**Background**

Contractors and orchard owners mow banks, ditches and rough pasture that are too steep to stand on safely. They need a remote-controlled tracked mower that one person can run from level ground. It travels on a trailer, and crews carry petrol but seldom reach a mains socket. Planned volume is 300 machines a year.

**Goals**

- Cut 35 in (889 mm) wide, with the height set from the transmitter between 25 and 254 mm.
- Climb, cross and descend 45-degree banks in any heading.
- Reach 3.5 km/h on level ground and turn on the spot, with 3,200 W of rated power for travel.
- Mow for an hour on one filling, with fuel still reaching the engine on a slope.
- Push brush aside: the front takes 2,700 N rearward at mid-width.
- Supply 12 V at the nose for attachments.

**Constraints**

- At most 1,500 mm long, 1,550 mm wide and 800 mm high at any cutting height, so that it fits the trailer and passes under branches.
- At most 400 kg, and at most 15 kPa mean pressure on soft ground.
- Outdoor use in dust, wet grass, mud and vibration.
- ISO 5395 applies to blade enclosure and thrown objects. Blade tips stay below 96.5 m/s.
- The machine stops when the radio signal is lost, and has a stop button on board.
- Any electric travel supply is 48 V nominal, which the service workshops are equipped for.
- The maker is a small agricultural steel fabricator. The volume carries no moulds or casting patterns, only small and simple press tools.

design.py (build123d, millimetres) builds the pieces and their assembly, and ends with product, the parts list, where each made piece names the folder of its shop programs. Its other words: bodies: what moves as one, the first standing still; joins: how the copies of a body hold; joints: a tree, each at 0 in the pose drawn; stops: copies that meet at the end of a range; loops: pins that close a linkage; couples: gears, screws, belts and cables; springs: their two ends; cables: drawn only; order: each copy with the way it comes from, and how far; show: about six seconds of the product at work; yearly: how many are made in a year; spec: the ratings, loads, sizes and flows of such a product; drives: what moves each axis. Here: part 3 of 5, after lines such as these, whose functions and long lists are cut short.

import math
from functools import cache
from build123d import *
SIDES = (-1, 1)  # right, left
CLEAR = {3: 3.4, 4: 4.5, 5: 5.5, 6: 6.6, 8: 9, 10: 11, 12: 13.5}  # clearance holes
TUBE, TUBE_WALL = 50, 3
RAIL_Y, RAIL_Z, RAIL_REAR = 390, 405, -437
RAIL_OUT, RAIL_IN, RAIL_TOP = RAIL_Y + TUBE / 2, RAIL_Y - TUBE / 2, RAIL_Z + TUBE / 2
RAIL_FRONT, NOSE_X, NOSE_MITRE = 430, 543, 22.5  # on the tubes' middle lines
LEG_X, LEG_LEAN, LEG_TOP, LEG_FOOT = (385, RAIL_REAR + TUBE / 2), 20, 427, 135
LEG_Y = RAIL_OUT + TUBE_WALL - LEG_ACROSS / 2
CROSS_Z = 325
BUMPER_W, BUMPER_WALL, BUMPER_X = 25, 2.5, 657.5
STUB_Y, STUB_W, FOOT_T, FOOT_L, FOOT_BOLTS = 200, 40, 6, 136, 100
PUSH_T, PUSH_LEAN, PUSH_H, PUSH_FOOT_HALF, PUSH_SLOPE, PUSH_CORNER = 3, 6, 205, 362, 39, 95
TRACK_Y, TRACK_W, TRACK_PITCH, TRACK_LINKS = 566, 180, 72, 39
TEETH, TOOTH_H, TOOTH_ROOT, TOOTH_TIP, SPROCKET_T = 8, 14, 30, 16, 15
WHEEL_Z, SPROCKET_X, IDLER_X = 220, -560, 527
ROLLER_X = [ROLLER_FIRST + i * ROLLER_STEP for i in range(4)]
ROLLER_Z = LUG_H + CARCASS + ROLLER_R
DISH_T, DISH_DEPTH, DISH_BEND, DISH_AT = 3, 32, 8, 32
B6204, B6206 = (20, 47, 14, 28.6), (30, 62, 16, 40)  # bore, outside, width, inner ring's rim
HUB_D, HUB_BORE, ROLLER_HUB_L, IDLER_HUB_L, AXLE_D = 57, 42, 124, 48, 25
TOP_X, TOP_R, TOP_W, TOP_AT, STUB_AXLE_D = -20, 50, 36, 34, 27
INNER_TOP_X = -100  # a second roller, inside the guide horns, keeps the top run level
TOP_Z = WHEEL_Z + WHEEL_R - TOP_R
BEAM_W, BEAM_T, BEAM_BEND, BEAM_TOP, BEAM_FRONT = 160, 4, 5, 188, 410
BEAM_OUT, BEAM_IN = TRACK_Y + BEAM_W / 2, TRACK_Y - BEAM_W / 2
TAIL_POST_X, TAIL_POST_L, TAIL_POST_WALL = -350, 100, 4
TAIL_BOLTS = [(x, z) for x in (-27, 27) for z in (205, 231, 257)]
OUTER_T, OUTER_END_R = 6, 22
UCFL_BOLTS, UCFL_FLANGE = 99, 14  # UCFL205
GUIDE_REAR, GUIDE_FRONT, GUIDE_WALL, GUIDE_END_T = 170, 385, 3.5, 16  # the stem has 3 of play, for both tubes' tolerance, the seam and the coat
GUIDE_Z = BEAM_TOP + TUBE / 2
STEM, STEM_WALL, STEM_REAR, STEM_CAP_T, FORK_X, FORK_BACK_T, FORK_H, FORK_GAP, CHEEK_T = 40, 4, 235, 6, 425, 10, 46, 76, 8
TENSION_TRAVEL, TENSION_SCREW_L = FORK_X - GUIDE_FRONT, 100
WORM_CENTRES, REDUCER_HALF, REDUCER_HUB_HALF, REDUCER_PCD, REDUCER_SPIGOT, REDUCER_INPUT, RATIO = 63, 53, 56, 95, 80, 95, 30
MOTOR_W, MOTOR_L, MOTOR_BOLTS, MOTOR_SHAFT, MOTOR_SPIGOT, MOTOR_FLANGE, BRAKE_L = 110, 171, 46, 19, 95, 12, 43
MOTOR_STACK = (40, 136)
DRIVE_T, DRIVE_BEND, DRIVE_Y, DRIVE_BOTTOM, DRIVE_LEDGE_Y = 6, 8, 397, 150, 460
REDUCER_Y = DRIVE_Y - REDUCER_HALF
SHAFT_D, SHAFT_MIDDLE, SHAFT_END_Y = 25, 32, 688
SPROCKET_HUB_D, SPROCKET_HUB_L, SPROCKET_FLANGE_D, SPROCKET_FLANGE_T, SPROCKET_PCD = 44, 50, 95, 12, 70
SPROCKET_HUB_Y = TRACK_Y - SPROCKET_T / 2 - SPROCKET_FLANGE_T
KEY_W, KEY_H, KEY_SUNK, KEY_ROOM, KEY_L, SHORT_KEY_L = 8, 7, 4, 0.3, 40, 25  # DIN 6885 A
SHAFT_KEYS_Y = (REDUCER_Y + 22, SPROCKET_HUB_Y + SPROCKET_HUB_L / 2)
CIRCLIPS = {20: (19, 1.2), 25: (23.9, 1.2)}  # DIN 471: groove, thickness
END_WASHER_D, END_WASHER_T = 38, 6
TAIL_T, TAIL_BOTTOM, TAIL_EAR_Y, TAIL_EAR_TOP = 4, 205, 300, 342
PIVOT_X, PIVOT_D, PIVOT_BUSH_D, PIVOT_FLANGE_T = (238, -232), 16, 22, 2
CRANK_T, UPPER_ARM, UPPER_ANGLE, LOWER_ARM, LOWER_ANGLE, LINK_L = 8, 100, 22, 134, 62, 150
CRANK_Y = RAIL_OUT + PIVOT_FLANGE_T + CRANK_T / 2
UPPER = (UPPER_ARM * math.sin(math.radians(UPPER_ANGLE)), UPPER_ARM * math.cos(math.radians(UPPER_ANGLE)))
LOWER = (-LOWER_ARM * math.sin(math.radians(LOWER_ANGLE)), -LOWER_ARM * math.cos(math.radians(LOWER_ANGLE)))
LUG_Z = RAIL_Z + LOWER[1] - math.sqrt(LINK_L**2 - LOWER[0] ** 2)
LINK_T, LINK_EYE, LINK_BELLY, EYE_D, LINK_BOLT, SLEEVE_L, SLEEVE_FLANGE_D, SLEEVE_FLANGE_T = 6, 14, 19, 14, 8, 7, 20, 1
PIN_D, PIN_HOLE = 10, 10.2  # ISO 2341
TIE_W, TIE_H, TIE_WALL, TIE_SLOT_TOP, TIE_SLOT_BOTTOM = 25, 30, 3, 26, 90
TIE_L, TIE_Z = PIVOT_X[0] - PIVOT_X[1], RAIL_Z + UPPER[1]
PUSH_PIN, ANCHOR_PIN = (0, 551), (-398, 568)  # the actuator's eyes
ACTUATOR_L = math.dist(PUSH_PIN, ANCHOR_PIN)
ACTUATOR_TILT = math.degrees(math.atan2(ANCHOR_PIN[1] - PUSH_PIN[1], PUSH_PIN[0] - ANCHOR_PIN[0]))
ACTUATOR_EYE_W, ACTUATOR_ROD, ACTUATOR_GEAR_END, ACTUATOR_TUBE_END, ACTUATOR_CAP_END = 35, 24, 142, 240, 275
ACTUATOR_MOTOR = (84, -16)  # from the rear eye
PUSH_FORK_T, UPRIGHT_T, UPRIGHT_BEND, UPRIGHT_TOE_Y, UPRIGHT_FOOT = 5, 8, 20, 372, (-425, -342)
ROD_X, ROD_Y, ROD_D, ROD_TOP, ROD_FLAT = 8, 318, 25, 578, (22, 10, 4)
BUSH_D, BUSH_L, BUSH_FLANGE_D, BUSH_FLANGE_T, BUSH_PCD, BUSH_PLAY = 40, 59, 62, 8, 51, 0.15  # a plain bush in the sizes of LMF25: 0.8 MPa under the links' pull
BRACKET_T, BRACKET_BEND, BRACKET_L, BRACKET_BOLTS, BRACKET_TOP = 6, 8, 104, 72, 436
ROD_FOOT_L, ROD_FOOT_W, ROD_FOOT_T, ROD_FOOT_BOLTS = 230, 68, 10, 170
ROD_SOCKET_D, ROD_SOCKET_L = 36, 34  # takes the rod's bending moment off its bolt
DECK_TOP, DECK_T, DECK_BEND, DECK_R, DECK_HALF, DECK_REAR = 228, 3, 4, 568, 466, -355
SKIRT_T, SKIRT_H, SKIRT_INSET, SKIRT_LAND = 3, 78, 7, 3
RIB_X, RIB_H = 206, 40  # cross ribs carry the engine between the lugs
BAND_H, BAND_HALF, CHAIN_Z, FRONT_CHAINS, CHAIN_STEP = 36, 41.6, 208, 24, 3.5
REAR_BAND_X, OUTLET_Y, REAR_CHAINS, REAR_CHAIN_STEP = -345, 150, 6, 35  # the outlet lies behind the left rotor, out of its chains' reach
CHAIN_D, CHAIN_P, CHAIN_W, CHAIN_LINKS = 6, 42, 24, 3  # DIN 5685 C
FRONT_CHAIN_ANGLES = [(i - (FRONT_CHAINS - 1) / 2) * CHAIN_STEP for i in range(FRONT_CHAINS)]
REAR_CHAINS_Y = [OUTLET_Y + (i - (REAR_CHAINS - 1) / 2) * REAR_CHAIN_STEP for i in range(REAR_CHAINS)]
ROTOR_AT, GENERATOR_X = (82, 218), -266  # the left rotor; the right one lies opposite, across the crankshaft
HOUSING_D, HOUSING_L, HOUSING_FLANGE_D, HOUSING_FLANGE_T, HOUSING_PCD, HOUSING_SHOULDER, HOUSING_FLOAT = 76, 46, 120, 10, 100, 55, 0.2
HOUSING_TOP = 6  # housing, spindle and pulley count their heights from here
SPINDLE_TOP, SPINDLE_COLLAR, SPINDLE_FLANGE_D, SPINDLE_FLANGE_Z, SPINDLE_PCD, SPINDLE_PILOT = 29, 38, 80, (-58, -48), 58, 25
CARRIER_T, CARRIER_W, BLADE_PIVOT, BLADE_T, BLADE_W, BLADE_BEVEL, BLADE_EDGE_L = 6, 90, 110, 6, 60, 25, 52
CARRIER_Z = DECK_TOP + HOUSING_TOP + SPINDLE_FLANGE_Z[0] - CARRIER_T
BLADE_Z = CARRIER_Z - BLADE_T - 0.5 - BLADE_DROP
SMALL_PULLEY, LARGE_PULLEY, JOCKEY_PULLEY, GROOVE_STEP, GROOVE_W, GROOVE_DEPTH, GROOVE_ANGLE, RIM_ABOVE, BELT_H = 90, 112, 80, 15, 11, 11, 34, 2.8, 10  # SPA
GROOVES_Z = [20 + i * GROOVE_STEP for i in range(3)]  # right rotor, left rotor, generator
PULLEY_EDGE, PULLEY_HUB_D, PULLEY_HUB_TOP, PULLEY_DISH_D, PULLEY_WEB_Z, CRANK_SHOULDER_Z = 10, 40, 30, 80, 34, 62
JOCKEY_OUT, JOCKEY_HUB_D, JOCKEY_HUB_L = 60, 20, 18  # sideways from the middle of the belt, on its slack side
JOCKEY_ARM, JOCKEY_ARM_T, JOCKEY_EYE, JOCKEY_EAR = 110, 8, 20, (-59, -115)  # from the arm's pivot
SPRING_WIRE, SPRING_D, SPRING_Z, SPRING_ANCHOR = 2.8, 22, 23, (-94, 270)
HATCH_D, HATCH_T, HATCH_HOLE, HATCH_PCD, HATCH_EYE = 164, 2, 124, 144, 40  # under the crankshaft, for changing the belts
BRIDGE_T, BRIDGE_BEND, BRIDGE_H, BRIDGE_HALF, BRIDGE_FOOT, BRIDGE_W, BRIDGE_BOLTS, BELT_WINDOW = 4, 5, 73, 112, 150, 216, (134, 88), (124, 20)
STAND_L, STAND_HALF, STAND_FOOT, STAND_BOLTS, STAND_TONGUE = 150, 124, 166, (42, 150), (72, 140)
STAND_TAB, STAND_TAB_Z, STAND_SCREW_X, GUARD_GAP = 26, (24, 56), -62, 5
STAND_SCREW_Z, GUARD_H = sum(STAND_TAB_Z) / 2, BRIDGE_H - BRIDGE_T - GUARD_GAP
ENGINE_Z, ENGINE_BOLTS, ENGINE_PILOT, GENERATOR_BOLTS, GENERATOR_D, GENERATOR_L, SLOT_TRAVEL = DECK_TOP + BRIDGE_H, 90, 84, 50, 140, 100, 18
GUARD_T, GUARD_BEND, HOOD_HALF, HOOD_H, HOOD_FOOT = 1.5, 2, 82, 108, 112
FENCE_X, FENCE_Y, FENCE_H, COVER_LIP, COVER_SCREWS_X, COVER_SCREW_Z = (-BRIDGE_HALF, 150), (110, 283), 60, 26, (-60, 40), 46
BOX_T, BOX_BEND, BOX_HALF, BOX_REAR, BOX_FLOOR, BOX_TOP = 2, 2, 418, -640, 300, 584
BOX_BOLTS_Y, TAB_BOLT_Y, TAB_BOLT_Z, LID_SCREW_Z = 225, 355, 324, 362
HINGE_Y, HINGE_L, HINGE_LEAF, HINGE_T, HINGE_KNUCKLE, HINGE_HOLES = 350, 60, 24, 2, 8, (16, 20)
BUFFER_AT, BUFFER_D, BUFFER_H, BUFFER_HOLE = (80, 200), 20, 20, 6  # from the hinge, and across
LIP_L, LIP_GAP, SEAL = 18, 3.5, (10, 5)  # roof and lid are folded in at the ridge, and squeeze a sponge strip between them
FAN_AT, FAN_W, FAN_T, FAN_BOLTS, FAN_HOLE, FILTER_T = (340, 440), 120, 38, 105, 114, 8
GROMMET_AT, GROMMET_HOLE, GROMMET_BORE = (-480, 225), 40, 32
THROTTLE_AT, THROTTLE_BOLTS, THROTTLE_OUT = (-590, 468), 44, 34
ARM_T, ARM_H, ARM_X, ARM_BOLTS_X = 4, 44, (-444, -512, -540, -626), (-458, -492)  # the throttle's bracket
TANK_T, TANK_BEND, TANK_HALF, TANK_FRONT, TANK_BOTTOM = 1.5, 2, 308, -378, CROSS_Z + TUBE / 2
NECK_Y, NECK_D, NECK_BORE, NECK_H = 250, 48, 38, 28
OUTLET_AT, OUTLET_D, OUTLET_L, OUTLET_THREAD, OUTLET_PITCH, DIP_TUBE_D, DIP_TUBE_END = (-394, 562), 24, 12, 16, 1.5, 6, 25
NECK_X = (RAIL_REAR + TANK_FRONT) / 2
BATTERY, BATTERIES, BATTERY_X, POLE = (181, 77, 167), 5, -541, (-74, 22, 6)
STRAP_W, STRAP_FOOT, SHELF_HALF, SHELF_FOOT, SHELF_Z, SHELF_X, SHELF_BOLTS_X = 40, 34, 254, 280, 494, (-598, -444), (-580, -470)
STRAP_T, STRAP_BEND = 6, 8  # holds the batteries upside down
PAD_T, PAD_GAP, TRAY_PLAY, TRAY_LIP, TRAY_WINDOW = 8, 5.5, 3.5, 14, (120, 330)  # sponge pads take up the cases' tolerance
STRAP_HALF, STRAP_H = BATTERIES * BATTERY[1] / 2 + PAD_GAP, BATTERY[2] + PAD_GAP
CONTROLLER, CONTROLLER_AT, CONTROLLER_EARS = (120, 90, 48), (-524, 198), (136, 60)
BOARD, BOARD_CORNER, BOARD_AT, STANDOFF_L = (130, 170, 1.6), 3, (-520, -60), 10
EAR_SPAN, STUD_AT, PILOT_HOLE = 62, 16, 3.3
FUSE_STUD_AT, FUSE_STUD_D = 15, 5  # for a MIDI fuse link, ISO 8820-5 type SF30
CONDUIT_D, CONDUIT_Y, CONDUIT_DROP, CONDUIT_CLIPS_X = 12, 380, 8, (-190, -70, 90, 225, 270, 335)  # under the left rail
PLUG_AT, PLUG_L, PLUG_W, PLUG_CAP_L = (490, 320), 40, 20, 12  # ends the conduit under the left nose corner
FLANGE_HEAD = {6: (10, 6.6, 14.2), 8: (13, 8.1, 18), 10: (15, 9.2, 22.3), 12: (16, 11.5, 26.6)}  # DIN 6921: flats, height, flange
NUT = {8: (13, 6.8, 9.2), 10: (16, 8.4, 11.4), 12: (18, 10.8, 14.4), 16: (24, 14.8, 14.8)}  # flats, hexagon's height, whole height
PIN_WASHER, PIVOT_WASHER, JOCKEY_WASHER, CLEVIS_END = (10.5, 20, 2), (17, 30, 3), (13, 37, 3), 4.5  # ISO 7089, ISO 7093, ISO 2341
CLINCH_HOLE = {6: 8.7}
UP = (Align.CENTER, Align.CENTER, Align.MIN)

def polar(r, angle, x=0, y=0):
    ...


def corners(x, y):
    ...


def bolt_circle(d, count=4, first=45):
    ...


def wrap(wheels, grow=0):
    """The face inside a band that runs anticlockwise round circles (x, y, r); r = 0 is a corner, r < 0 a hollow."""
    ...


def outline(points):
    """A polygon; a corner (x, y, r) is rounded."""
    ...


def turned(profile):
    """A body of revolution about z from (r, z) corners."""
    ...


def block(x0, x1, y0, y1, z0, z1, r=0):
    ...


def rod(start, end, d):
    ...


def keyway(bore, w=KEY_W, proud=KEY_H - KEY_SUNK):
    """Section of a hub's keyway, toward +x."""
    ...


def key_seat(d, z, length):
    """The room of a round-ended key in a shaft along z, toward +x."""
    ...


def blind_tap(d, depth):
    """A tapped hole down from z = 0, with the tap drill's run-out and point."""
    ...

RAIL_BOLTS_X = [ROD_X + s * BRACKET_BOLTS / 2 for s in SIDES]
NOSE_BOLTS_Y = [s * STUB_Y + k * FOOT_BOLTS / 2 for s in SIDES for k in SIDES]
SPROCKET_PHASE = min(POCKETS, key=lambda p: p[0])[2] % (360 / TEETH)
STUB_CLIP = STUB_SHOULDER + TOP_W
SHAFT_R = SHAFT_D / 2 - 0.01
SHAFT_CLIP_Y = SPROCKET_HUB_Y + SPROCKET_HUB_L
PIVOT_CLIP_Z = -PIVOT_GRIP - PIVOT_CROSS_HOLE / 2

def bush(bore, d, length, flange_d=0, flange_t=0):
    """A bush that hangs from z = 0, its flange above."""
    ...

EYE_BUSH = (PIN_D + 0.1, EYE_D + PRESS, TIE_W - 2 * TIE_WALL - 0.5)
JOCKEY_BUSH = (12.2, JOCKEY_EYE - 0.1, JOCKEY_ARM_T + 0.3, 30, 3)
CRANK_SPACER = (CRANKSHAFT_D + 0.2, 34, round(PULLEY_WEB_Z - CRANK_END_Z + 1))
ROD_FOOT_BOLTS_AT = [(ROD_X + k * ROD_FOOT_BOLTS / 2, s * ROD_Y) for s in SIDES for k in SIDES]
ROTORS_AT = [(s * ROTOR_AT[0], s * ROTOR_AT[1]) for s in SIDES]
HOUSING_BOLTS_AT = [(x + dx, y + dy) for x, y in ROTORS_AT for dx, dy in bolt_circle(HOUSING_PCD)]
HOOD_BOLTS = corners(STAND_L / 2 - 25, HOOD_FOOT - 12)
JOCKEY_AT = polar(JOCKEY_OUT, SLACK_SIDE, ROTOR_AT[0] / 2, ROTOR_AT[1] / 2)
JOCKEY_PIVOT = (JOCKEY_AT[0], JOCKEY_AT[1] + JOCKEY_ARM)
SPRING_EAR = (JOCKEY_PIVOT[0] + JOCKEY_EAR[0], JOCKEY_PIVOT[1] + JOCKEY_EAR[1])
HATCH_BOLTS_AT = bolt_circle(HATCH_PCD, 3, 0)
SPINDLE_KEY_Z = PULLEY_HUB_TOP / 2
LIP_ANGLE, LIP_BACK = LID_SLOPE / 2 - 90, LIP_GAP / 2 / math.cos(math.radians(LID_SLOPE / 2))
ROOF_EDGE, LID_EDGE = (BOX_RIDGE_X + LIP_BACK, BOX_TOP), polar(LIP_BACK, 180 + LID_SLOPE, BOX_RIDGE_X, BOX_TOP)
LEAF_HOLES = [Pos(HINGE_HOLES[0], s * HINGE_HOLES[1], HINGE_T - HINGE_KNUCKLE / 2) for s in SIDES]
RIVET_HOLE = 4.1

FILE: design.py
def make_reducer_case():  # output along y, worm along z
    back, front, high, half = -72, 102, 72, REDUCER_HALF
    with BuildPart() as case:
        add(block(back + 12, front - 12, -40, 40, 12 - high, high - 12, 10))
        add([block(back + 2, front - 4, y - 1.5, y + 1.5, 2 - high, high - 2) for y in range(-30, 31, 10)])  # fins
        add([block(back, front, s * 39, s * 50, -high, high, 3) for s in SIDES])
        add([rod((0, -half, 0), (0, half, 0), 112), rod((0, -REDUCER_HUB_HALF, 0), (0, REDUCER_HUB_HALF, 0), REDUCER_SPIGOT), rod((WORM_CENTRES, 0, -high), (WORM_CENTRES, 0, REDUCER_INPUT), 66)])
        with BuildSketch(Plane((WORM_CENTRES, 0, REDUCER_INPUT))):
            RectangleRounded(MOTOR_W, MOTOR_W, 8)
        extrude(amount=-MOTOR_FLANGE)
        add(rod((back + 14, 0, 0), (back, 0, 0), 20))  # oil plug
        add([rod((0, -60, 0), (0, 60, 0), 45.06), rod((0, -16, 0), (0, 16, 0), 103)], mode=Mode.SUBTRACT)
        add([rod((WORM_CENTRES, 0, z0), (WORM_CENTRES, 0, z1), d) for z0, z1, d in ((-62, 0, 20.06), (-36, 46, 38), (0, 100, 35.06), (REDUCER_INPUT - 4, 100, MOTOR_SPIGOT + 0.06))], mode=Mode.SUBTRACT)
        with Locations(*[Plane((x, s * half, z), z_dir=(0, s, 0)) for x, z in bolt_circle(REDUCER_PCD) for s in SIDES]):
            add(blind_tap(8, 16), mode=Mode.SUBTRACT)
        add([rod((WORM_CENTRES + x, y, REDUCER_INPUT - MOTOR_FLANGE), (WORM_CENTRES + x, y, REDUCER_INPUT), 8) for x, y in corners(MOTOR_BOLTS, MOTOR_BOLTS)], mode=Mode.SUBTRACT)
    return case.part


def make_reducer_wheel():  # bronze rim on a keyed hollow hub
    half = [(49.5, 15.8), (22.5, 15.8), (22.5, REDUCER_HUB_HALF), (SHAFT_D / 2, REDUCER_HUB_HALF)]
    with BuildPart() as wheel:
        add(turned(half + [(r, -z) for r, z in half[::-1]]))
        extrude(keyway(SHAFT_D), REDUCER_HUB_HALF, both=True, mode=Mode.SUBTRACT)
    return wheel.part


def make_reducer_worm():
    top = REDUCER_INPUT - 5
    with BuildPart() as worm:
        add(turned([(0, -61.8), (10, -61.8), (10, -35.8), (13, -35.8), (13, 40), (18.5, 40), (18.5, 45.8), (17.5, 45.8), (17.5, top), (MOTOR_SHAFT / 2, top), (MOTOR_SHAFT / 2, top - 38), (0, top - 38)]))
        extrude(Plane.XY.offset(top) * keyway(MOTOR_SHAFT, 6, 2.5), -38, mode=Mode.SUBTRACT)
    return worm.part


def make_motor_case():
    with BuildPart() as case:
        with BuildSketch():
            RectangleRounded(MOTOR_W, MOTOR_W, 8)
        extrude(amount=MOTOR_L)
        with BuildSketch(Plane.XY.offset(MOTOR_FLANGE)):  # corners cut away for the screws, and cooling grooves
            with Locations(*corners(MOTOR_W / 2, MOTOR_W / 2)):
                RectangleRounded(36, 36, 8)
            with PolarLocations(MOTOR_W / 2, 4):
                with GridLocations(0, 11, 1, 6):
                    Rectangle(7, 5)
        extrude(amount=MOTOR_L, mode=Mode.SUBTRACT)
        add(rod((0, 0, -3), (0, 0, 0), MOTOR_SPIGOT))
        add([rod((0, 0, -3), (0, 0, MOTOR_L), 20.06), rod((0, 0, 22), (0, 0, MOTOR_L - 18), 96)], mode=Mode.SUBTRACT)
        with Locations(*corners(MOTOR_BOLTS, MOTOR_BOLTS)):
            Hole(CLEAR[8] / 2)
    return case.part


def make_motor_winding():
    with BuildPart() as winding:
        low, high = MOTOR_STACK
        add(turned([(30, low), (33, low), (33, low - 14, 3), (45, low - 14, 3), (45, low), (48, low), (48, high), (45, high), (45, high + 14, 3), (33, high + 14, 3), (33, high), (30, high)]))
    return winding.part


def make_motor_rotor():  # with its key and brake disc
    r, top, (low, high) = MOTOR_SHAFT / 2, MOTOR_L - 18.2, MOTOR_STACK
    with BuildPart() as rotor:
        add(turned([(0, -40), (r, -40), (r, -4), (10, -4), (10, 22.2), (14, 22.2), (14, low), (29, low), (29, high), (14, high), (14, top), (10, top),
                    (10, MOTOR_L + 0.3), (38, MOTOR_L + 0.3), (38, MOTOR_L + 7), (0, MOTOR_L + 7)]))
        add(block(r - 2, r + 2.5, -3, 3, -38, -8))
    return rotor.part


def make_motor_brake():  # spring-applied, with the motor's socket on top
    with BuildPart() as brake:
        add(turned([(40, 0), (50, 0), (50, BRAKE_L, 4), (0, BRAKE_L), (0, 7.3), (40, 7.3)]))
        add(block(-36, -6, -18, 18, BRAKE_L - 2, BRAKE_L + 14, 2))
    return brake.part


def make_flange_bearing_housing():  # UCFL205
    with BuildPart() as housing:
        extrude(wrap([(UCFL_BOLTS / 2, 0, 15.5), (0, 0, 34), (-UCFL_BOLTS / 2, 0, 15.5), (0, 0, 34)]), UCFL_FLANGE)
        add(turned([(0, UCFL_FLANGE), (33, UCFL_FLANGE), (31, 27, 2), (26, 27), (26, 24.5), (0, 24.5)]))
        add(rod((0, 0, 21), (*polar(41, 60), 21), 7))  # grease nipple
        Hole(33.76 / 2)
        with GridLocations(UCFL_BOLTS, 0, 2, 1):
            Hole(16 / 2)
    return housing.part


GRUB_Z = 30.8

def make_flange_bearing_ring():
    with BuildPart() as ring:
        add(turned([(SHAFT_D / 2, 1.7), (16.85, 1.7), (16.85, 35.8), (SHAFT_D / 2, 35.8)]))
        add(rod((0, 0, GRUB_Z), (20, 0, GRUB_Z), 6), mode=Mode.SUBTRACT)
    return ring.part


def make_actuator_gearbox():  # along x from the rear eye, the motor toward +y
    x, z = ACTUATOR_MOTOR
    with BuildPart() as case:
        add(block(21, 112, -27, 27, -31, 31, 9))
        add(rod((100, 0, 0), (ACTUATOR_GEAR_END, 0, 0), 57))
        add([rod((x, -18, z), (x, 126, z), 60), rod((x, 126, z), (x, 134, z), 54)])
        add([rod((x + dx, 10, z + dz), (x + dx, 50, z + dz), 9) for dx, dz in corners(21, 21)])
        extrude(Plane.XZ * wrap([(0, 0, 13), (26, -13, 0), (26, 13, 0)]), ACTUATOR_EYE_W / 2 - 0.2, both=True)
        add(block(-20, 21, -UPRIGHT_T / 2 - 0.5, UPRIGHT_T / 2 + 0.5, -40, 20), mode=Mode.SUBTRACT)
        add([rod((0, -20, 0), (0, 20, 0), PIN_HOLE), rod((40, 0, 0), (ACTUATOR_GEAR_END, 0, 0), ACTUATOR_ROD + 0.08)], mode=Mode.SUBTRACT)
    return case.part


def actuator_sleeve(start, end, grow):
    with BuildPart() as sleeve:
        with BuildSketch(Plane.YZ.offset(start)):
            RectangleRounded(40 + grow, 46 + grow, 16)
            Circle(ACTUATOR_ROD / 2 + 0.04, mode=Mode.SUBTRACT)
        extrude(amount=end - start)
    return sleeve.part


def make_actuator_tube():
    return actuator_sleeve(ACTUATOR_GEAR_END, ACTUATOR_TUBE_END, 0)


def make_actuator_cap():
    with BuildPart() as cap:
        add(actuator_sleeve(ACTUATOR_TUBE_END, ACTUATOR_CAP_END - 13, 3))
        with BuildSketch(Plane.YZ.offset(ACTUATOR_CAP_END - 13)):
            Circle(18)
            Circle(ACTUATOR_ROD / 2 + 0.04, mode=Mode.SUBTRACT)
        extrude(amount=13)
    return cap.part


def make_actuator_rod():  # along x, its eye at the origin
    with BuildPart() as ram:
        add(rod((-245, 0, 0), (16, 0, 0), ACTUATOR_ROD))
        fillet(ram.edges().sort_by(Axis.X)[-1], 4)
        add(rod((0, -20, 0), (0, 20, 0), PIN_HOLE), mode=Mode.SUBTRACT)
    return ram.part


def make_linear_bush():  # its flange on z = 0
    with BuildPart() as body:
        add(bush(ROD_D + BUSH_PLAY, BUSH_D, BUSH_L - BUSH_FLANGE_T, BUSH_FLANGE_D, BUSH_FLANGE_T))
        with Locations(*[(x, y, BUSH_FLANGE_T) for x, y in bolt_circle(BUSH_PCD)]):
            CounterBoreHole(CLEAR[5] / 2, 4.5, 5, BUSH_FLANGE_T)
    return body.part


# ---------------------------------------------------------------- bought: electrics and fittings

def make_battery():
    length, wide, high = BATTERY
    with BuildPart() as battery:
        add(block(-length / 2, length / 2, -wide / 2, wide / 2, 0, high, 2))
        add([block(POLE[0] - 7, POLE[0] + 7, s * POLE[1] - 6, s * POLE[1] + 6, high, high + POLE[2]) for s in SIDES])
    return battery.part


def eared(body, places, wide):
    """A unit on a 3 mm foot that reaches its screws."""
    with BuildPart() as unit:
        with BuildSketch():
            RectangleRounded(2 * places[1][0] + 12, wide, 4)
            with Locations(*places):
                Circle(CLEAR[4] / 2, mode=Mode.SUBTRACT)
        extrude(amount=3)
        add(body)
    return unit.part


def make_controller():
    length, wide, high = CONTROLLER
    with BuildPart() as case:
        Box(length, wide, high, align=UP)
        with Locations((12, 0, high)):
            with GridLocations(0, 10, 1, 8):
                Box(length - 24, 6, 20, mode=Mode.SUBTRACT)
    return eared(case.part, corners(CONTROLLER_EARS[0] / 2, CONTROLLER_EARS[1] / 2), wide)


def make_contactor():
    return eared([rod((0, 0, 0), (0, 0, 52), 44), *[rod((s * 12, 0, 52), (s * 12, 0, 62), 8) for s in SIDES]], [(s * EAR_SPAN / 2, 0) for s in SIDES], 44)


def make_fuse_holder():
    return eared([block(-26, 26, -13, 13, 0, 22), *[rod((s * FUSE_STUD_AT, 0, 22), (s * FUSE_STUD_AT, 0, 32), FUSE_STUD_D) for s in SIDES]], [(s * EAR_SPAN / 2, 0) for s in SIDES], 26)


def make_shunt():
    return eared([block(-24, 24, -10, 10, 0, 14), *[rod((s * STUD_AT, 0, 14), (s * STUD_AT, 0, 28), 8) for s in SIDES]], [(s * EAR_SPAN / 2, 0) for s in SIDES], 22)


def make_battery_pad():  # lines the strap, drawn at its free thickness
    with BuildPart() as pad:
        with BuildSketch(Plane.YZ):
            add(outline([(-STRAP_HALF, 40), (STRAP_HALF, 40), (STRAP_HALF, STRAP_H, STRAP_BEND), (-STRAP_HALF, STRAP_H, STRAP_BEND)]))
            Rectangle(2 * (STRAP_HALF - PAD_T), 2 * (STRAP_H - PAD_T), mode=Mode.SUBTRACT)
        extrude(amount=STRAP_W / 2, both=True)
    return pad.part


def sponge_strip(length):
    """Drawn at its free thickness, its sticky side on z = 0."""
    with BuildPart() as strip:
        Box(SEAL[0], length, SEAL[1], align=(Align.MAX, Align.CENTER, Align.MIN))
    return strip.part


def make_tray_pad():  # lines a lip of the tray
    return sponge_strip(2 * STRAP_HALF)


def make_lid_seal():  # on the roof's lip
    return sponge_strip(2 * BOX_HALF)


def make_fuse_block():
    return eared([block(-26, 26, -11, 11, 0, 16), *[block(-10, 10, y - 2.5, y + 2.5, 16, 24) for y in (-5, 5)]], [(s * EAR_SPAN / 2, 0) for s in SIDES], 22)


def make_lid_buffer():
    neck = BUFFER_HOLE / 2
    with BuildPart() as buffer:
        add(turned([(0, -BOX_T - 5), (neck - 1, -BOX_T - 5), (neck + 1.2, -BOX_T), (neck, -BOX_T), (neck, 0), (BUFFER_D / 2, 0), (BUFFER_D / 2, BUFFER_H), (0, BUFFER_H)]))
    return buffer.part


def make_receiver():
    with BuildPart() as receiver:
        add(block(-23, 23, -14, 14, 0, 15, 1.5))
    return receiver.part


def panel_unit(front, behind):
    """A unit for a 22 mm hole, M22 x 1: its bezel on z = 0."""
    with BuildPart() as unit:
        add(turned([(0, -behind), (9.5, -behind), (9.5, -14), (11, -14), (11, 0), (14.75, 0), (14.75, front), (0, front)]))
    return unit.part


def make_panel_nut():
    with BuildPart() as nut:
        add(hexagon(25, 3))
        Hole(22 / 2)
    return nut.part


def make_stop_button():
    return panel_unit(11, 47)


def make_stop_button_head():
    with BuildPart() as head:
        add(turned([(0, 11), (10, 11), (10, 20), (20, 20), (20, 34, 4), (0, 39)]))
    return head.part


def make_key_switch():
    with BuildPart() as switch:
        add(panel_unit(9, 45))
        add(block(-11, 11, -1.5, 1.5, 9, 36))
    return switch.part


def make_voltmeter():
    return panel_unit(8, 18)


def make_aerial():
    return panel_unit(24, 18)


def make_fan():
    with BuildPart() as fan:
        with BuildSketch():
            RectangleRounded(FAN_W, FAN_W, 4)
            Circle(FAN_W / 2 - 2, mode=Mode.SUBTRACT)
            with GridLocations(FAN_BOLTS, FAN_BOLTS, 2, 2):
                Circle(4.3 / 2, mode=Mode.SUBTRACT)
        extrude(amount=FAN_T)
        Cylinder(24, FAN_T - 2, align=UP)
        with PolarLocations(0, 2):
            Box(FAN_W - 2, 4, 3, rotation=(0, 0, 45), align=UP)
            Box(FAN_W - 2, 4, 3, rotation=(0, 0, -45), align=UP)
        with Locations((0, 0, FAN_T / 2)):
            with PolarLocations(37, 7):
                Box(36, 26, 1.2, rotation=(40, 0, 0))
    return fan.part


def make_fan_filter():  # a grille over a foam mat
    with BuildPart() as frame:
        with BuildSketch():
            RectangleRounded(FAN_W, FAN_W, 4)
            with GridLocations(FAN_BOLTS, FAN_BOLTS, 2, 2):
                Circle(5.2 / 2, mode=Mode.SUBTRACT)
        extrude(amount=FILTER_T)
        with BuildSketch():
            with GridLocations(0, 9, 1, 13):
                Rectangle(FAN_W, 6)
            Circle(FAN_HOLE / 2, mode=Mode.INTERSECT)
        extrude(amount=FILTER_T, mode=Mode.SUBTRACT)
    return frame.part


def make_grommet():  # its small, tapered lip goes through the hole
    r, bore = GROMMET_HOLE / 2, GROMMET_BORE / 2
    with BuildPart() as grommet:
        add(turned([(bore, -4), (r + 3, -4), (r + 3, 0), (r, 0), (r, BOX_T), (r + 1.2, BOX_T), (r - 0.5, BOX_T + 4), (bore, BOX_T + 4)]))
    return grommet.part


def make_fuel_cap():
    with BuildPart() as cap:
        add(turned([(0, 0), (NECK_D / 2, 0), (NECK_D / 2, -10), (33, -10), (36, -9), (36, 0, 3), (26, 4), (12, 6), (0, 6)]))
        with Locations((0, 0, -5)):
            with PolarLocations(38, 12):
                Cylinder(4, 14, mode=Mode.SUBTRACT)
    return cap.part


def make_fuel_key():  # with its spare on a ring
    with BuildPart() as key:
        add(block(-4, 4, -1.2, 1.2, 6, 28))
        add(block(-11, 11, -3.5, 3.5, 26, 52, 3))
        with Locations(Pos(0, 8, 38) * Rot(0, 90, 0)):
            Torus(10, 0.8)
        with Locations(Pos(0, 11, 30) * Rot(-40, 0, 0)):
            add([block(-10, 10, -2, 22, -3, 3, 2.5), block(-4, 4, 20, 50, -1.2, 1.2)])
    return key.part


def make_dip_tube():  # along z, its sealing face on z = 0
    r, reach = DIP_TUBE_D / 2, TANK_HALF + OUTLET_L - DIP_TUBE_END
    with BuildPart() as tube:
        add(hexagon(22, 7))
        add(turned([(0, -reach), (r, -reach), (r, 1 - OUTLET_L), (OUTLET_THREAD / 2, 1 - OUTLET_L), (OUTLET_THREAD / 2, 0), (3.75, 0), (3.75, 19), (4.25, 19), (3.25, 25), (0, 25)]))
        Hole(r - 1)
    return tube.part


def make_fuel_pickup():  # its hose is pushed on to the dip tube, and its weight lies on the floor
    weight, bend = 12, 45
    floor = TANK_BOTTOM + TANK_T + weight / 2 - OUTLET_AT[1]
    with BuildPart() as pickup:
        with BuildLine(Plane.YZ) as path:
            Line((DIP_TUBE_END + 15, 0), (DIP_TUBE_END, 0))
            RadiusArc((DIP_TUBE_END, 0), (0, -DIP_TUBE_END), -DIP_TUBE_END)
            Line((0, -DIP_TUBE_END), (0, floor + bend))
            RadiusArc((0, floor + bend), (-bend, floor), bend)
        with BuildSketch(Plane.XZ.offset(-DIP_TUBE_END - 15)):
            Circle(DIP_TUBE_D / 2 + 1.5)
            Circle(DIP_TUBE_D / 2 - 0.25, mode=Mode.SUBTRACT)
        sweep(path=path.line)
        with BuildSketch(Plane((0, -bend, floor), z_dir=(0, -1, 0))):
            Circle(weight / 2)
            Circle(2, mode=Mode.SUBTRACT)
        extrude(amount=40)
    return pickup.part


def make_conduit_clip():  # hangs from z = 0
    with BuildPart() as clip:
        add([block(-8, 8, -9, 9, -1.5, 0), rod((-3, 0, -CONDUIT_DROP), (3, 0, -CONDUIT_DROP), CONDUIT_D + 3), block(-3, 3, -3, 3, -CONDUIT_DROP - 12, -CONDUIT_DROP)])
        add(rod((-8, 0, -CONDUIT_DROP), (8, 0, -CONDUIT_DROP), CONDUIT_D), mode=Mode.SUBTRACT)
    return clip.part


def make_attachment_plug():  # hangs from z = 0, its lead enters at x = 0
    with BuildPart() as plug:
        add(block(0, PLUG_L, -PLUG_W / 2, PLUG_W / 2, -2 * CONDUIT_DROP, 0, 2))
        add(rod((PLUG_L, 0, -CONDUIT_DROP), (PLUG_L + PLUG_CAP_L, 0, -CONDUIT_DROP), CONDUIT_D))
    return plug.part


THROTTLE_W, THROTTLE_SWING, THROTTLE_L = 36, 46, 104


def make_throttle_body():  # its back on z = 0, y upward
    slot = [polar(2.5, -THROTTLE_SWING), polar(60, 90 - THROTTLE_SWING, *polar(2.5, -THROTTLE_SWING))]
    with BuildPart() as body:
        extrude(wrap([(20, -10, 16), (18, 14, 16), (-20, 12, 16), (-18, -8, 18)]), THROTTLE_W)
        fillet(body.edges().group_by(Axis.Z)[-1], 5)
        add(rod((30, -14, 24), (46, -14, 24), 9))  # the cable's ferrule
        extrude(Plane.XY.offset(16) * outline(slot + [(-x, y) for x, y in slot[::-1]]), 4, mode=Mode.SUBTRACT)
        add(rod((0, 0, 16), (0, 0, 20), 30), mode=Mode.SUBTRACT)
        add([rod((s * THROTTLE_BOLTS / 2, 0, 0), (s * THROTTLE_BOLTS / 2, 0, 14), 6) for s in SIDES], mode=Mode.SUBTRACT)
        add(rod((0, 0, 16), (0, 0, 20), 8))
    return body.part


def make_throttle_lever():  # along y from its pivot
    with BuildPart() as lever:
        with BuildSketch(Plane.XY.offset(16)):
            Circle(14)
            Rectangle(5, 62, align=(Align.CENTER, Align.MIN))
            Circle(4.03, mode=Mode.SUBTRACT)
        extrude(amount=4)
        loft([Plane((0, y, 18), x_dir=(1, 0, 0), z_dir=(0, 1, 0)) * outline(corners(*half)) for y, half in ((56, (4, 5)), (THROTTLE_L - 4, (6, 12)))])
        add(block(-8, 8, THROTTLE_L - 7, THROTTLE_L + 7, -15, 51, 4))
    return lever.part


def hinge_leaf(knuckles):
    step, r = HINGE_L / 5, HINGE_KNUCKLE / 2
    with BuildPart() as leaf:
        add(block(r + 0.3, HINGE_LEAF, -HINGE_L / 2, HINGE_L / 2, -r, HINGE_T - r))
        for k in knuckles:
            y0, y1 = (k - 0.5) * step + 0.1, (k + 0.5) * step - 0.1
            add([rod((0, y0, 0), (0, y1, 0), 2 * r - 0.1), block(1, r + 1, y0, y1, -r + 0.05, HINGE_T - r)])
        with Locations(*LEAF_HOLES):
            Hole(RIVET_HOLE / 2)
    return leaf.part


def make_hinge_fixed_leaf():
    with BuildPart() as leaf:
        add(hinge_leaf((-2, 0, 2)))
        add(rod((0, -HINGE_L / 2 + 1, 0), (0, HINGE_L / 2 - 1, 0), 4))
    return leaf.part


def make_hinge_lid_leaf():
    with BuildPart() as leaf:
        add(hinge_leaf((-1, 1)))
        add(rod((0, -HINGE_L, 0), (0, HINGE_L, 0), 4.06), mode=Mode.SUBTRACT)
    return leaf.part


def make_chain():  # hangs from the inside of its first link's end
    r, side = (CHAIN_W - CHAIN_D) / 2, (CHAIN_P + 2 * CHAIN_D - CHAIN_W) / 2
    with BuildPart() as link:
        with BuildLine(Plane.XZ):
            Line((-r, 0), (-r, side))
            ThreePointArc((-r, side), (0, side + r), (r, side))
            Line((r, side), (r, -side))
            ThreePointArc((r, -side), (0, -side - r), (-r, -side))
            Line((-r, -side), (-r, 0))
        with BuildSketch():
            with Locations((-r, 0)):
                Circle(CHAIN_D / 2)
        sweep()
    return Part([Location((0, 0, -CHAIN_P / 2 - i * (CHAIN_P - 0.02)), (0, 0, 90 * (i % 2))) * link.part.solid() for i in range(CHAIN_LINKS)])


# ---------------------------------------------------------------- standard parts

def shank(d, length):
    return turned([(0, 0), (0, -length), (d / 2 - 0.6, -length), (d / 2, 0.6 - length), (d / 2, 0)])


def hexagon(flats, high):
    with BuildPart() as body:
        with BuildSketch():
            RegularPolygon(flats / 2, 6, major_radius=False)
        extrude(amount=high)
    return body.part


@cache
def make_flange_bolt(d, length):  # DIN 6921
    flats, high, flange = FLANGE_HEAD[d]
    with BuildPart() as bolt:
        add([hexagon(flats, high), shank(d, length), turned([(0, 0), (flange / 2, 0), (flange / 2, 0.15 * d), (flats / 2 - 0.5, 0.3 * d), (0, 0.3 * d)])])
    return bolt.part


def make_hex_bolt(d, length, flats, high):
    with BuildPart() as bolt:
        add([hexagon(flats, high), shank(d, length)])
    return bolt.part


def make_countersunk_screw(d, length, head, socket):  # ISO 10642
    with BuildPart() as screw:
        add([shank(d, length), turned([(0, 0), (0, -head / 2), (head / 2, 0)])])
        with BuildSketch():
            RegularPolygon(socket / 2, 6, major_radius=False)
        extrude(amount=-4.3, mode=Mode.SUBTRACT)
    return screw.part


@cache
def make_nut(d):  # ISO 7040, and ISO 4032 in M16
    flats, body, high = NUT[d]
    with BuildPart() as nut:
        add(hexagon(flats, body))
        Cylinder(flats / 2 - 0.5, high, align=UP)
        Hole(d / 2)
    return nut.part


@cache
def make_screw(d, length, head, high, socket=0):
    """A cap screw with its hexagon socket, or a pan head screw with its cross."""
    with BuildPart() as screw:
        add([shank(d, length), turned([(0, 0), (head / 2, 0), (head / 2, high, 0.3 if socket else 0.6 * high), (0, high)])])
        with BuildSketch(Plane.XY.offset(high)):
            if socket:
                RegularPolygon(socket / 2, 6, major_radius=False)
            else:
                Rectangle(0.5 * head, 0.12 * head)
                Rectangle(0.12 * head, 0.5 * head)
        extrude(amount=-0.55 * high, mode=Mode.SUBTRACT)
    return screw.part


@cache
def make_ring(bore, d, high):
    """A washer or a bearing's ring, on z = 0."""
    with BuildPart() as ring:
        Cylinder(d / 2, high, align=UP)
        Hole(bore / 2)
    return ring.part


def make_inner_ring(bearing):
    return make_ring(bearing[0], bearing[3], bearing[2])


def make_outer_ring(bearing):
    return make_ring(bearing[3] + 0.1, bearing[1], bearing[2])


BALL_ROW = ((B6206[0] + B6206[1]) / 4, 4.75)  # radii of the 6206's pitch circle and balls


def make_spindle_bearing_inner():
    with BuildPart() as ring:
        add(make_inner_ring(B6206))
        with Locations((0, 0, B6206[2] / 2)):
            Torus(BALL_ROW[0], BALL_ROW[1] + 0.05, mode=Mode.SUBTRACT)
    return ring.part


def make_spindle_bearing_outer():
    with BuildPart() as ring:
        add(make_outer_ring(B6206))
        with Locations((0, 0, B6206[2] / 2)):
            Torus(*BALL_ROW)
    return ring.part


@cache
def make_clevis_pin(length):  # ISO 2341 B
    with BuildPart() as pin:
        add([shank(PIN_D, length), turned([(0, 0), (9, 0), (9, 3), (8, 4), (0, 4)])])
        add(rod((-PIN_D, 0, CLEVIS_END - length), (PIN_D, 0, CLEVIS_END - length), 3.2), mode=Mode.SUBTRACT)
    return pin.part


@cache
def make_r_clip(wire, length, pin):  # its straight leg on the x axis
    grip, loop, bend, y = (pin + wire) / 2 + 0.05, 2.4 * wire, 2 * wire, 3.2 * wire
    x = math.sqrt((grip + bend) ** 2 - y**2)
    back = -x - math.sqrt((bend + loop) ** 2 - (y - loop) ** 2)
    f, g, tip = loop / (loop + bend), grip / (grip + bend), length + back - loop - wire / 2
    with BuildPart() as clip:
        with BuildLine() as path:
            last = Line((tip, 0), (back, 0))
            for point in ((back - f * (x + back), loop + f * (y - loop)), (-g * x, g * y), (g * x, g * y), (x + 0.77 * bend, y - 0.64 * bend)):
                last = TangentArc(last @ 1, point, tangent=last % 1)
        with BuildSketch(Plane((tip, 0, 0), z_dir=(-1, 0, 0))):
            Circle(wire / 2)
        sweep(path=path.line)
    return clip.part


@cache
def make_circlip(d):  # DIN 471
    groove, t = CIRCLIPS[d]
    with BuildPart() as clip:
        with BuildSketch():
            Circle(groove / 2 + 3)
            Circle(groove / 2, mode=Mode.SUBTRACT)
            Rectangle(4, d, align=(Align.CENTER, Align.MAX), mode=Mode.SUBTRACT)
        extrude(amount=t)
    return clip.part


@cache
def make_key(length):  # DIN 6885 A, along z, from its seat toward +x
    with BuildPart() as key:
        add(key_seat(2 * KEY_SUNK, 0, length))
    return key.part


def make_clinch_nut():
    with BuildPart() as nut:
        add(turned([(3, -0.9), (CLINCH_HOLE[6] / 2, -0.9), (CLINCH_HOLE[6] / 2, 0), (5.5, 0), (5.5, 4), (3, 4)]))
    return nut.part


def make_rivet():
    grip = HINGE_T + BOX_T
    with BuildPart() as rivet:
        add(turned([(0, -grip - 2.4), (3.5, -grip - 2.4, 2.3), (3.5, -grip), (2, -grip), (2, 0), (3.5, 0), (3.5, 2.4, 2.3), (0, 2.4)]))
    return rivet.part


def make_grub_screw():
    with BuildPart() as screw:
        add(shank(6, 5))
        with BuildSketch():
            RegularPolygon(1.5, 6, major_radius=False)
        extrude(amount=-2.5, mode=Mode.SUBTRACT)
    return screw.part


# ---------------------------------------------------------------- where the copies stand: the right side's first

def facing(origin, z_dir, x_dir=None):
    return Location(Plane(origin, x_dir=x_dir or ((0, 1, 0) if z_dir[0] else (1, 0, 0)), z_dir=z_dir))


def across(x, y, z, way=1):
    """One place on each side, z pointing outward (or inward)."""
    return [facing((x, s * y, z), (0, s * way, 0)) for s in SIDES]


def along(x, y, z, way=1):
    """One place on each side, z pointing forward (or back)."""
    return [facing((x, s * y, z), (way, 0, 0)) for s in SIDES]


def on_edge(x, y, z):
    """One place on each side for a plate that is drawn as seen from the right."""
    return [facing((x, s * y, z), (0, -1, 0)) for s in SIDES]


def level(x, y, z):
    return [Pos(x, s * y, z) for s in SIDES]


def paired(pairs):
    return [pair[i] for i in (0, 1) for pair in pairs]


def each(bases, *places):
    return [base * place for base in bases for place in places]


def up(z):
    return Pos(0, 0, z)


def down(z):
    return Pos(0, 0, z) * Rot(180, 0, 0)


def ends(half):
    return down(-half), up(half)


def spots(points):
    return [Pos(x, y) for x, y in points]


MIRRORED = [Rot(180, 0, 0), Pos()]
LEAN = polar(1, LEG_LEAN)
LEAN_BACK = polar(1, PUSH_LEAN)
ROLLERS = paired([across(x, TRACK_Y, ROLLER_Z) for x in ROLLER_X])
IDLERS = across(IDLER_X, TRACK_Y, WHEEL_Z)
TOP_SEATS = ((TOP_X, 1), (INNER_TOP_X, -1))  # outward, inward
TOP_ROLLERS = paired([across(x, TRACK_Y + way * (TOP_AT + TOP_W / 2), TOP_Z, way) for x, way in TOP_SEATS])
STUBS = paired([across(x, TRACK_Y + way * TUBE / 2, TOP_Z, way) for x, way in TOP_SEATS])
SHAFTS = [place * Rot(0, 0, -s * SPROCKET_PHASE) for s, place in zip(SIDES, across(SPROCKET_X, 0, WHEEL_Z))]
SHAFT_WALLS = across(SPROCKET_X, 0, WHEEL_Z)
UCFL_Y = BEAM_OUT + OUTER_T
UCFL_EARS = each(SHAFT_WALLS, *[Pos(s * UCFL_BOLTS / 2, 0) for s in SIDES])
WORM_X, MOTOR_Z = SPROCKET_X + WORM_CENTRES, WHEEL_Z + REDUCER_INPUT
MOTORS = level(WORM_X, REDUCER_Y, MOTOR_Z)
TENSION_HEAD_X = STEM_REAR - STEM_CAP_T - TENSION_SCREW_L

CRANK_OUT = CRANK_Y + CRANK_T / 2
PIVOTS = paired([across(x, CRANK_OUT, RAIL_Z) for x in PIVOT_X])
KNEES = [(x + LOWER[0], RAIL_Z + LOWER[1]) for x in PIVOT_X]
LINK_ANGLE = math.degrees(math.atan2(LUG_Z - KNEES[0][1], -LOWER[0]))
LINK_EYES = paired([across(x, CRANK_OUT + SLEEVE_L, z) for pivot, knee in zip(PIVOT_X, KNEES) for x, z in (knee, (pivot, LUG_Z))])
TIE_PINS = paired([across(x + UPPER[0], CRANK_Y - TIE_W / 2 - PIN_WASHER[2], TIE_Z, -1) for x in PIVOT_X])
ACTUATOR_PINS = paired([across(x, CRANK_Y - ACTUATOR_EYE_W / 2 - PIN_WASHER[2], z, -1) for x, z in (PUSH_PIN, ANCHOR_PIN)])
TIE_PIN_L, ACTUATOR_PIN_L = 35, 45
ACTUATORS = [place * Rot(0, ACTUATOR_TILT, 0) * flip for place, flip in zip(level(ANCHOR_PIN[0], CRANK_Y, ANCHOR_PIN[1]), MIRRORED[::-1])]
GUIDES = [Pos(ROD_X, s * ROD_Y) * Rot(0, 0, 90 - 90 * s) for s in SIDES]

DECK, GENERATOR = up(DECK_TOP), Pos(GENERATOR_X, 0, ENGINE_Z)
UNDER_DECK = DECK_TOP - DECK_T
OPPOSITE = [Rot(0, 0, 180), Pos()]
ROTORS = spots(ROTORS_AT)
SPINDLES = each(ROTORS, up(DECK_TOP + HOUSING_TOP))
BLADES = each(ROTORS, *[turn * Pos(BLADE_PIVOT, 0) for turn in OPPOSITE])
JOCKEYS, JOCKEY_PIVOTS = (each(OPPOSITE, Pos(*at, DECK_TOP)) for at in (JOCKEY_AT, JOCKEY_PIVOT))
ARM_Z, ARM_TOP, BUSH_TOP = JOCKEY_WASHER[2], JOCKEY_WASHER[2] + JOCKEY_ARM_T, JOCKEY_WASHER[2] + JOCKEY_BUSH[2]
JOCKEY_TOP = ARM_TOP + JOCKEY_HUB_L + GROOVE_STEP
SPRING_TURN = math.degrees(math.atan2(SPRING_ANCHOR[1] - SPRING_EAR[1], SPRING_ANCHOR[0] - SPRING_EAR[0]))
STAND = Pos(GENERATOR_X, 0, DECK_TOP)
STAND_SCREWS = each([STAND], *across(STAND_SCREW_X, STAND_HALF, STAND_SCREW_Z))
COVER_SCREWS = each(OPPOSITE, *[facing((x, FENCE_Y[1], DECK_TOP + COVER_SCREW_Z), (0, 1, 0)) for x in COVER_SCREWS_X])
CHAINS = [Rot(0, 0, a) * Pos(DECK_R, 0, CHAIN_Z) for a in FRONT_CHAIN_ANGLES] + [Pos(REAR_BAND_X, y, CHAIN_Z) * OPPOSITE[0] for y in REAR_CHAINS_Y]
FLOOR_TOP, TRAY_TOP, BOX_INSIDE = BOX_FLOOR + BOX_T, BOX_FLOOR + 2 * BOX_T, RAIL_REAR - BOX_T
BOX_RIGHT = -BOX_HALF - BOX_T
THROTTLE = facing((THROTTLE_AT[0], BOX_RIGHT - THROTTLE_OUT, THROTTLE_AT[1]), (0, -1, 0))
ARM_BOLTS = [facing((x, BOX_RIGHT, THROTTLE_AT[1]), (0, -1, 0)) for x in ARM_BOLTS_X]
FILLER, OUTLET = Pos(NECK_X, NECK_Y, BOX_TOP), facing((OUTLET_AT[0], TANK_HALF, OUTLET_AT[1]), (0, 1, 0))
SEAL_AT, DOWN_LIP = polar(LIP_L - SEAL[0] - 1, LIP_ANGLE, *ROOF_EDGE), polar(1, LIP_ANGLE)
BOARD_Z = SHELF_Z + STANDOFF_L


def on_lid(place):
    return [facing((BOX_REAR - BOX_T, *place), (-1, 0, 0))]


FANS = [place for s in SIDES for place in on_lid((s * FAN_AT[0], FAN_AT[1]))]
PLACES = {
    "Nose tube": [Pos(NOSE_X, 0, RAIL_Z) * Rot(0, 0, -90)],
    "Nose corner": each(each([up(RAIL_Z)], *MIRRORED), Pos(RAIL_FRONT, RAIL_Y) * Rot(0, 0, -2 * NOSE_MITRE)),
    "Rail": each(each([up(RAIL_Z)], *MIRRORED), Pos(0, RAIL_Y)),
    "Leg": [facing((x, s * LEG_Y, LEG_TOP), (s, 0, 0), (0, s * LEAN[1], -LEAN[0])) for s in SIDES for x in LEG_X],
    "Cross tube": [facing((LEG_X[1], 0, CROSS_Z), (1, 0, 0))],
    "Crush sleeve": [facing((NOSE_X, y, RAIL_Z), (1, 0, 0)) for y in NOSE_BOLTS_Y] + paired([across(x, RAIL_Y, RAIL_Z) for x in RAIL_BOLTS_X]) + along(LEG_X[1], BOX_BOLTS_Y, CROSS_Z),
    "Drive shield": [facing((LEG_X[1], 0, 0), (1, 0, 0))],
    "Track beam": level(0, TRACK_Y, 0),
    "Roller post": [facing((x, s * TRACK_Y, 0), (0, s * way, 0), (0, 0, 1)) for s in SIDES for x, way in TOP_SEATS],
    "Tail post": [facing((TAIL_POST_X, s * (BEAM_OUT - TUBE / 2), 0), (0, s, 0), (0, 0, 1)) for s in SIDES],
    "Guide tube": level(0, TRACK_Y, GUIDE_Z),
    "Guide end": along(GUIDE_REAR - GUIDE_END_T, TRACK_Y, GUIDE_Z),
    "Right drive plate": [Pos()],
    "Left drive plate": [Pos()],
    "Tail plate": [facing((BOX_REAR - TAIL_T, 0, 0), (1, 0, 0))],
    "Right upright": [up(RAIL_TOP)],
    "Left upright": [up(RAIL_TOP)],
    "Bumper": [Pos(BUMPER_X, 0, RAIL_Z)],
    "Bumper stub": level(NOSE_X + TUBE / 2 + FOOT_T, STUB_Y, RAIL_Z),
    "Bumper foot": along(NOSE_X + TUBE / 2, STUB_Y, RAIL_Z),
    "Push plate": [facing((BUMPER_X + BUMPER_W / 2 - 2 * BUMPER_WALL, 0, RAIL_TOP + PUSH_T * LEAN_BACK[1]), (LEAN_BACK[0], 0, LEAN_BACK[1]))],
    "Bumper bolt": [facing((NOSE_X - TUBE / 2, y, RAIL_Z), (-1, 0, 0)) for y in NOSE_BOLTS_Y],
    "Bumper nut": [facing((NOSE_X + TUBE / 2 + FOOT_T, y, RAIL_Z), (1, 0, 0)) for y in NOSE_BOLTS_Y],

    "Track": level(0, TRACK_Y, 0),
    "Roller hub": ROLLERS,
    "Roller wheel": each(ROLLERS, *ends(DISH_AT)),
    "Roller axle": ROLLERS,

    "Roller bolt": each(ROLLERS, *ends(BEAM_W / 2)),
    "Idler hub": IDLERS,
    "Idler disc": IDLERS,
    "Idler axle": IDLERS,
    "Idler bolt": each(IDLERS, *ends(FORK_GAP / 2 + CHEEK_T)),
    "Axle spacer": each(ROLLERS, *ends(BEAM_W / 2 - BEAM_T)) + each(IDLERS, *ends(FORK_GAP / 2)),
    "Fork stem": level(0, TRACK_Y, GUIDE_Z),
    "Stem cap": along(STEM_REAR - STEM_CAP_T, TRACK_Y, GUIDE_Z),
    "Fork back": along(FORK_X, TRACK_Y, GUIDE_Z),
    "Fork cheek": paired([on_edge(IDLER_X, TRACK_Y + k * (FORK_GAP + CHEEK_T) / 2, WHEEL_Z) for k in SIDES]),
    "Tension screw": along(TENSION_HEAD_X, TRACK_Y, GUIDE_Z, -1),
    "Tension lock nut": along(GUIDE_REAR - GUIDE_END_T, TRACK_Y, GUIDE_Z, -1),
    "Top roller": TOP_ROLLERS,
    "Stub axle": STUBS,
    "Stub bolt": each(STUBS, down(-TUBE_WALL)),
    "Stub circlip": each(STUBS, up(STUB_CLIP)),
    "Wheel bearing inner": [place for wheels, hub in ((ROLLERS, ROLLER_HUB_L), (IDLERS, IDLER_HUB_L), (TOP_ROLLERS, TOP_W)) for place in each(wheels, *ends(hub / 2 - B6204[2]))],

    "Reducer case": level(SPROCKET_X, REDUCER_Y, WHEEL_Z),
    "Reducer wheel": each(SHAFTS, up(REDUCER_Y)),
    "Reducer worm": level(WORM_X, REDUCER_Y, WHEEL_Z),
    "Reducer bolt": each(each(SHAFT_WALLS, up(DRIVE_Y + DRIVE_T)), *spots(bolt_circle(REDUCER_PCD))),
    "Motor case": MOTORS,
    "Motor winding": MOTORS,
    "Motor rotor": MOTORS,
    "Motor brake": each(MOTORS, up(MOTOR_L)),
    "Motor screw": each(each(MOTORS, up(MOTOR_FLANGE)), *spots(corners(MOTOR_BOLTS, MOTOR_BOLTS))),
    "Drive shaft": SHAFTS,
    "Shaft key": each(SHAFTS, *[Pos(SHAFT_D / 2 - KEY_SUNK, 0, y) for y in SHAFT_KEYS_Y]),
    "Shaft washer": each(SHAFTS, down(REDUCER_Y - REDUCER_HUB_HALF)),
    "Shaft bolt": each(SHAFTS, down(REDUCER_Y - REDUCER_HUB_HALF - END_WASHER_T)),
    "Sprocket hub": each(SHAFTS, up(SPROCKET_HUB_Y)),
    "Sprocket": each(SHAFTS, up(TRACK_Y)),
    "Sprocket bolt": each(each(SHAFTS, up(TRACK_Y + SPROCKET_T / 2)), *spots(bolt_circle(SPROCKET_PCD))),
    "Sprocket circlip": each(SHAFTS, up(SHAFT_CLIP_Y)),
    "Outer plate": on_edge(SPROCKET_X, BEAM_OUT + OUTER_T / 2, WHEEL_Z),
    "Outer plate bolt": paired([across(TAIL_POST_X + x, UCFL_Y, z) for x, z in TAIL_BOLTS]),
    "Outer plate nut": paired([across(TAIL_POST_X + x, BEAM_OUT - TAIL_POST_WALL, z, -1) for x, z in TAIL_BOLTS]),
    "Flange bearing housing": each(SHAFT_WALLS, up(UCFL_Y)),
    "Flange bearing ring": each(SHAFTS, up(UCFL_Y)),
    "Grub screw": each(SHAFTS, facing((SHAFT_R + 5, 0, UCFL_Y + GRUB_Z), (1, 0, 0))),
    "Flange bearing bolt": each(UCFL_EARS, up(UCFL_Y + UCFL_FLANGE)),
    "Flange bearing nut": each(UCFL_EARS, down(BEAM_OUT)),

    "Pivot bush": each(PIVOTS, up(RAIL_OUT - CRANK_OUT)),
    "Crank": paired([on_edge(x, CRANK_Y, RAIL_Z) for x in PIVOT_X]),
    "Pivot pin": PIVOTS,
    "Pivot washer": each(PIVOTS, down(RAIL_IN - CRANK_OUT)),
    "Pivot clip": each(PIVOTS, up(PIVOT_CLIP_Z)),
    "Eye bush": paired([across(x + UPPER[0], CRANK_Y + EYE_BUSH[2] / 2, TIE_Z) for x in PIVOT_X]),
    "Link": each(paired([on_edge(x, CRANK_OUT + SLEEVE_L / 2, z) for x, z in KNEES]), Rot(0, 0, LINK_ANGLE)),
    "Link sleeve": LINK_EYES,
    "Link bolt": each(LINK_EYES, up(SLEEVE_FLANGE_T)),
    "Tie bar": level(sum(PIVOT_X) / 2 + UPPER[0], CRANK_Y, TIE_Z),
    "Push fork": paired([on_edge(PUSH_PIN[0], CRANK_Y + k * (TIE_W + PUSH_FORK_T) / 2, PUSH_PIN[1]) for k in SIDES]),
    "Tie pin": TIE_PINS,
    "Tie washer": each(TIE_PINS, down(0), down(-TIE_W - PIN_WASHER[2])),
    "Tie clip": each(TIE_PINS, up(CLEVIS_END - TIE_PIN_L)),
    "Actuator pin": ACTUATOR_PINS,
    "Actuator washer": each(ACTUATOR_PINS, down(0), down(-ACTUATOR_EYE_W - PIN_WASHER[2])),
    "Actuator clip": each(ACTUATOR_PINS, up(CLEVIS_END - ACTUATOR_PIN_L)),
    "Actuator gearbox": ACTUATORS,
    "Actuator tube": ACTUATORS,
    "Actuator cap": ACTUATORS,
    "Actuator rod": each(ACTUATORS, Pos(ACTUATOR_L, 0)),
    "Bush bracket": GUIDES,
    "Linear bush": each(GUIDES, up(BRACKET_TOP)),
    "Bush screw": each(each(GUIDES, up(BRACKET_TOP + BUSH_FLANGE_T - 5)), *spots(bolt_circle(BUSH_PCD))),
    "Bracket bolt": paired([across(x, RAIL_OUT, RAIL_Z) for x in RAIL_BOLTS_X]),
    "Bracket nut": paired([across(x, RAIL_IN - BRACKET_T, RAIL_Z, -1) for x in RAIL_BOLTS_X]),

    "Deck top": [DECK],
    "Skirt": each([up(UNDER_DECK - SKIRT_H / 2)], *MIRRORED),
    "Chain band": [up(UNDER_DECK - BAND_H)],
    "Rear band": [up(UNDER_DECK)],
    "Deck rib": each(OPPOSITE, facing((RIB_X, 0, UNDER_DECK), (1, 0, 0))),
    "Belt hatch": [up(UNDER_DECK)],
    "Hatch bolt": each(spots(HATCH_BOLTS_AT), down(UNDER_DECK - HATCH_T)),
    "Hatch clinch nut": each(spots(HATCH_BOLTS_AT), DECK),
    "Belt fence": each(OPPOSITE, DECK),
    "Belt cover": each(OPPOSITE, DECK),
    "Cover screw": each(COVER_SCREWS, up(GUARD_T)),
    "Deck clinch nut": each(COVER_SCREWS, down(-BOX_T)) + each(each([GENERATOR], *spots(HOOD_BOLTS)) + STAND_SCREWS, down(-BRIDGE_T)),
    "Deck lug": paired([on_edge(x, CRANK_Y, LUG_Z) for x in PIVOT_X]),
    "Guard chain": each(CHAINS, Pos(CHAIN_D / 2, 0, 8 / 2) * Rot(0, 0, 90)),
    "Chain bolt": each(CHAINS, facing((CHAIN_D, 0, 0), (1, 0, 0))),
    "Chain nut": each(CHAINS, facing((-SKIRT_T - 0.05, 0, 0), (-1, 0, 0), (0, 0, 1))),
    "Rod foot": each(GUIDES, DECK),
    "Rod socket": each(GUIDES, up(DECK_TOP + ROD_FOOT_T + ROD_SOCKET_L)),
    "Guide rod": each(GUIDES, up(DECK_TOP + ROD_FOOT_T)),
    "Rod bolt": each(GUIDES, down(DECK_TOP)),
    "Foot bolt": each(spots(ROD_FOOT_BOLTS_AT), up(DECK_TOP + ROD_FOOT_T)),
    "Foot nut": each(spots(ROD_FOOT_BOLTS_AT), down(UNDER_DECK)),
    "Spindle housing": SPINDLES,
    "Housing bolt": each(spots(HOUSING_BOLTS_AT), DECK),
    "Spindle": SPINDLES,
    "Spindle bearing inner": each(SPINDLES, up(-HOUSING_L), up(-B6206[2])),
    "Spindle spacer": each(SPINDLES, up(-B6206[2])),
    "Spindle key": each(SPINDLES, Pos(B6206[0] / 2 - KEY_SUNK, 0, SPINDLE_KEY_Z)),
    "Spindle pulley": SPINDLES,
    "Pulley washer": each(SPINDLES, up(PULLEY_HUB_TOP)) + [DECK * down(PULLEY_WEB_Z - CRANK_SPACER[2])],
    "Spindle bolt": each(SPINDLES, up(PULLEY_HUB_TOP + END_WASHER_T)),
    "Jockey sheave": [jockey * up(z) for jockey, z in zip(JOCKEYS, GROOVES_Z)],
    "Jockey hub": [jockey * up(z - JOCKEY_HUB_L / 2) for jockey, z in zip(JOCKEYS, GROOVES_Z)],
    "Jockey spacer": [jockey * up(z) for jockey, z in zip(JOCKEYS, (JOCKEY_TOP, ARM_TOP + GROOVE_STEP))],
    "Jockey bolt": each(JOCKEYS, up(JOCKEY_TOP)),
    "Jockey washer": JOCKEY_PIVOTS,
    "Jockey arm": each(JOCKEY_PIVOTS, up(ARM_Z)),
    "Jockey bush": each(JOCKEY_PIVOTS, up(BUSH_TOP)),
    "Jockey pivot bolt": each(JOCKEY_PIVOTS, up(BUSH_TOP + JOCKEY_BUSH[4])),
    "Jockey nut": each(JOCKEY_PIVOTS, down(-DECK_T)),
    "Spring post": each(OPPOSITE, Pos(*SPRING_ANCHOR, DECK_TOP), Pos(*SPRING_EAR, DECK_TOP + ARM_Z)),
    "Jockey spring": each(OPPOSITE, Pos(*SPRING_EAR, DECK_TOP + SPRING_Z) * Rot(0, 0, SPRING_TURN)),
    "Blade carrier": each(ROTORS, up(CARRIER_Z)),
    "Carrier bolt": each(each(ROTORS, *spots(bolt_circle(SPINDLE_PCD))), down(CARRIER_Z)),
    "Blade": each(BLADES, up(BLADE_Z)),
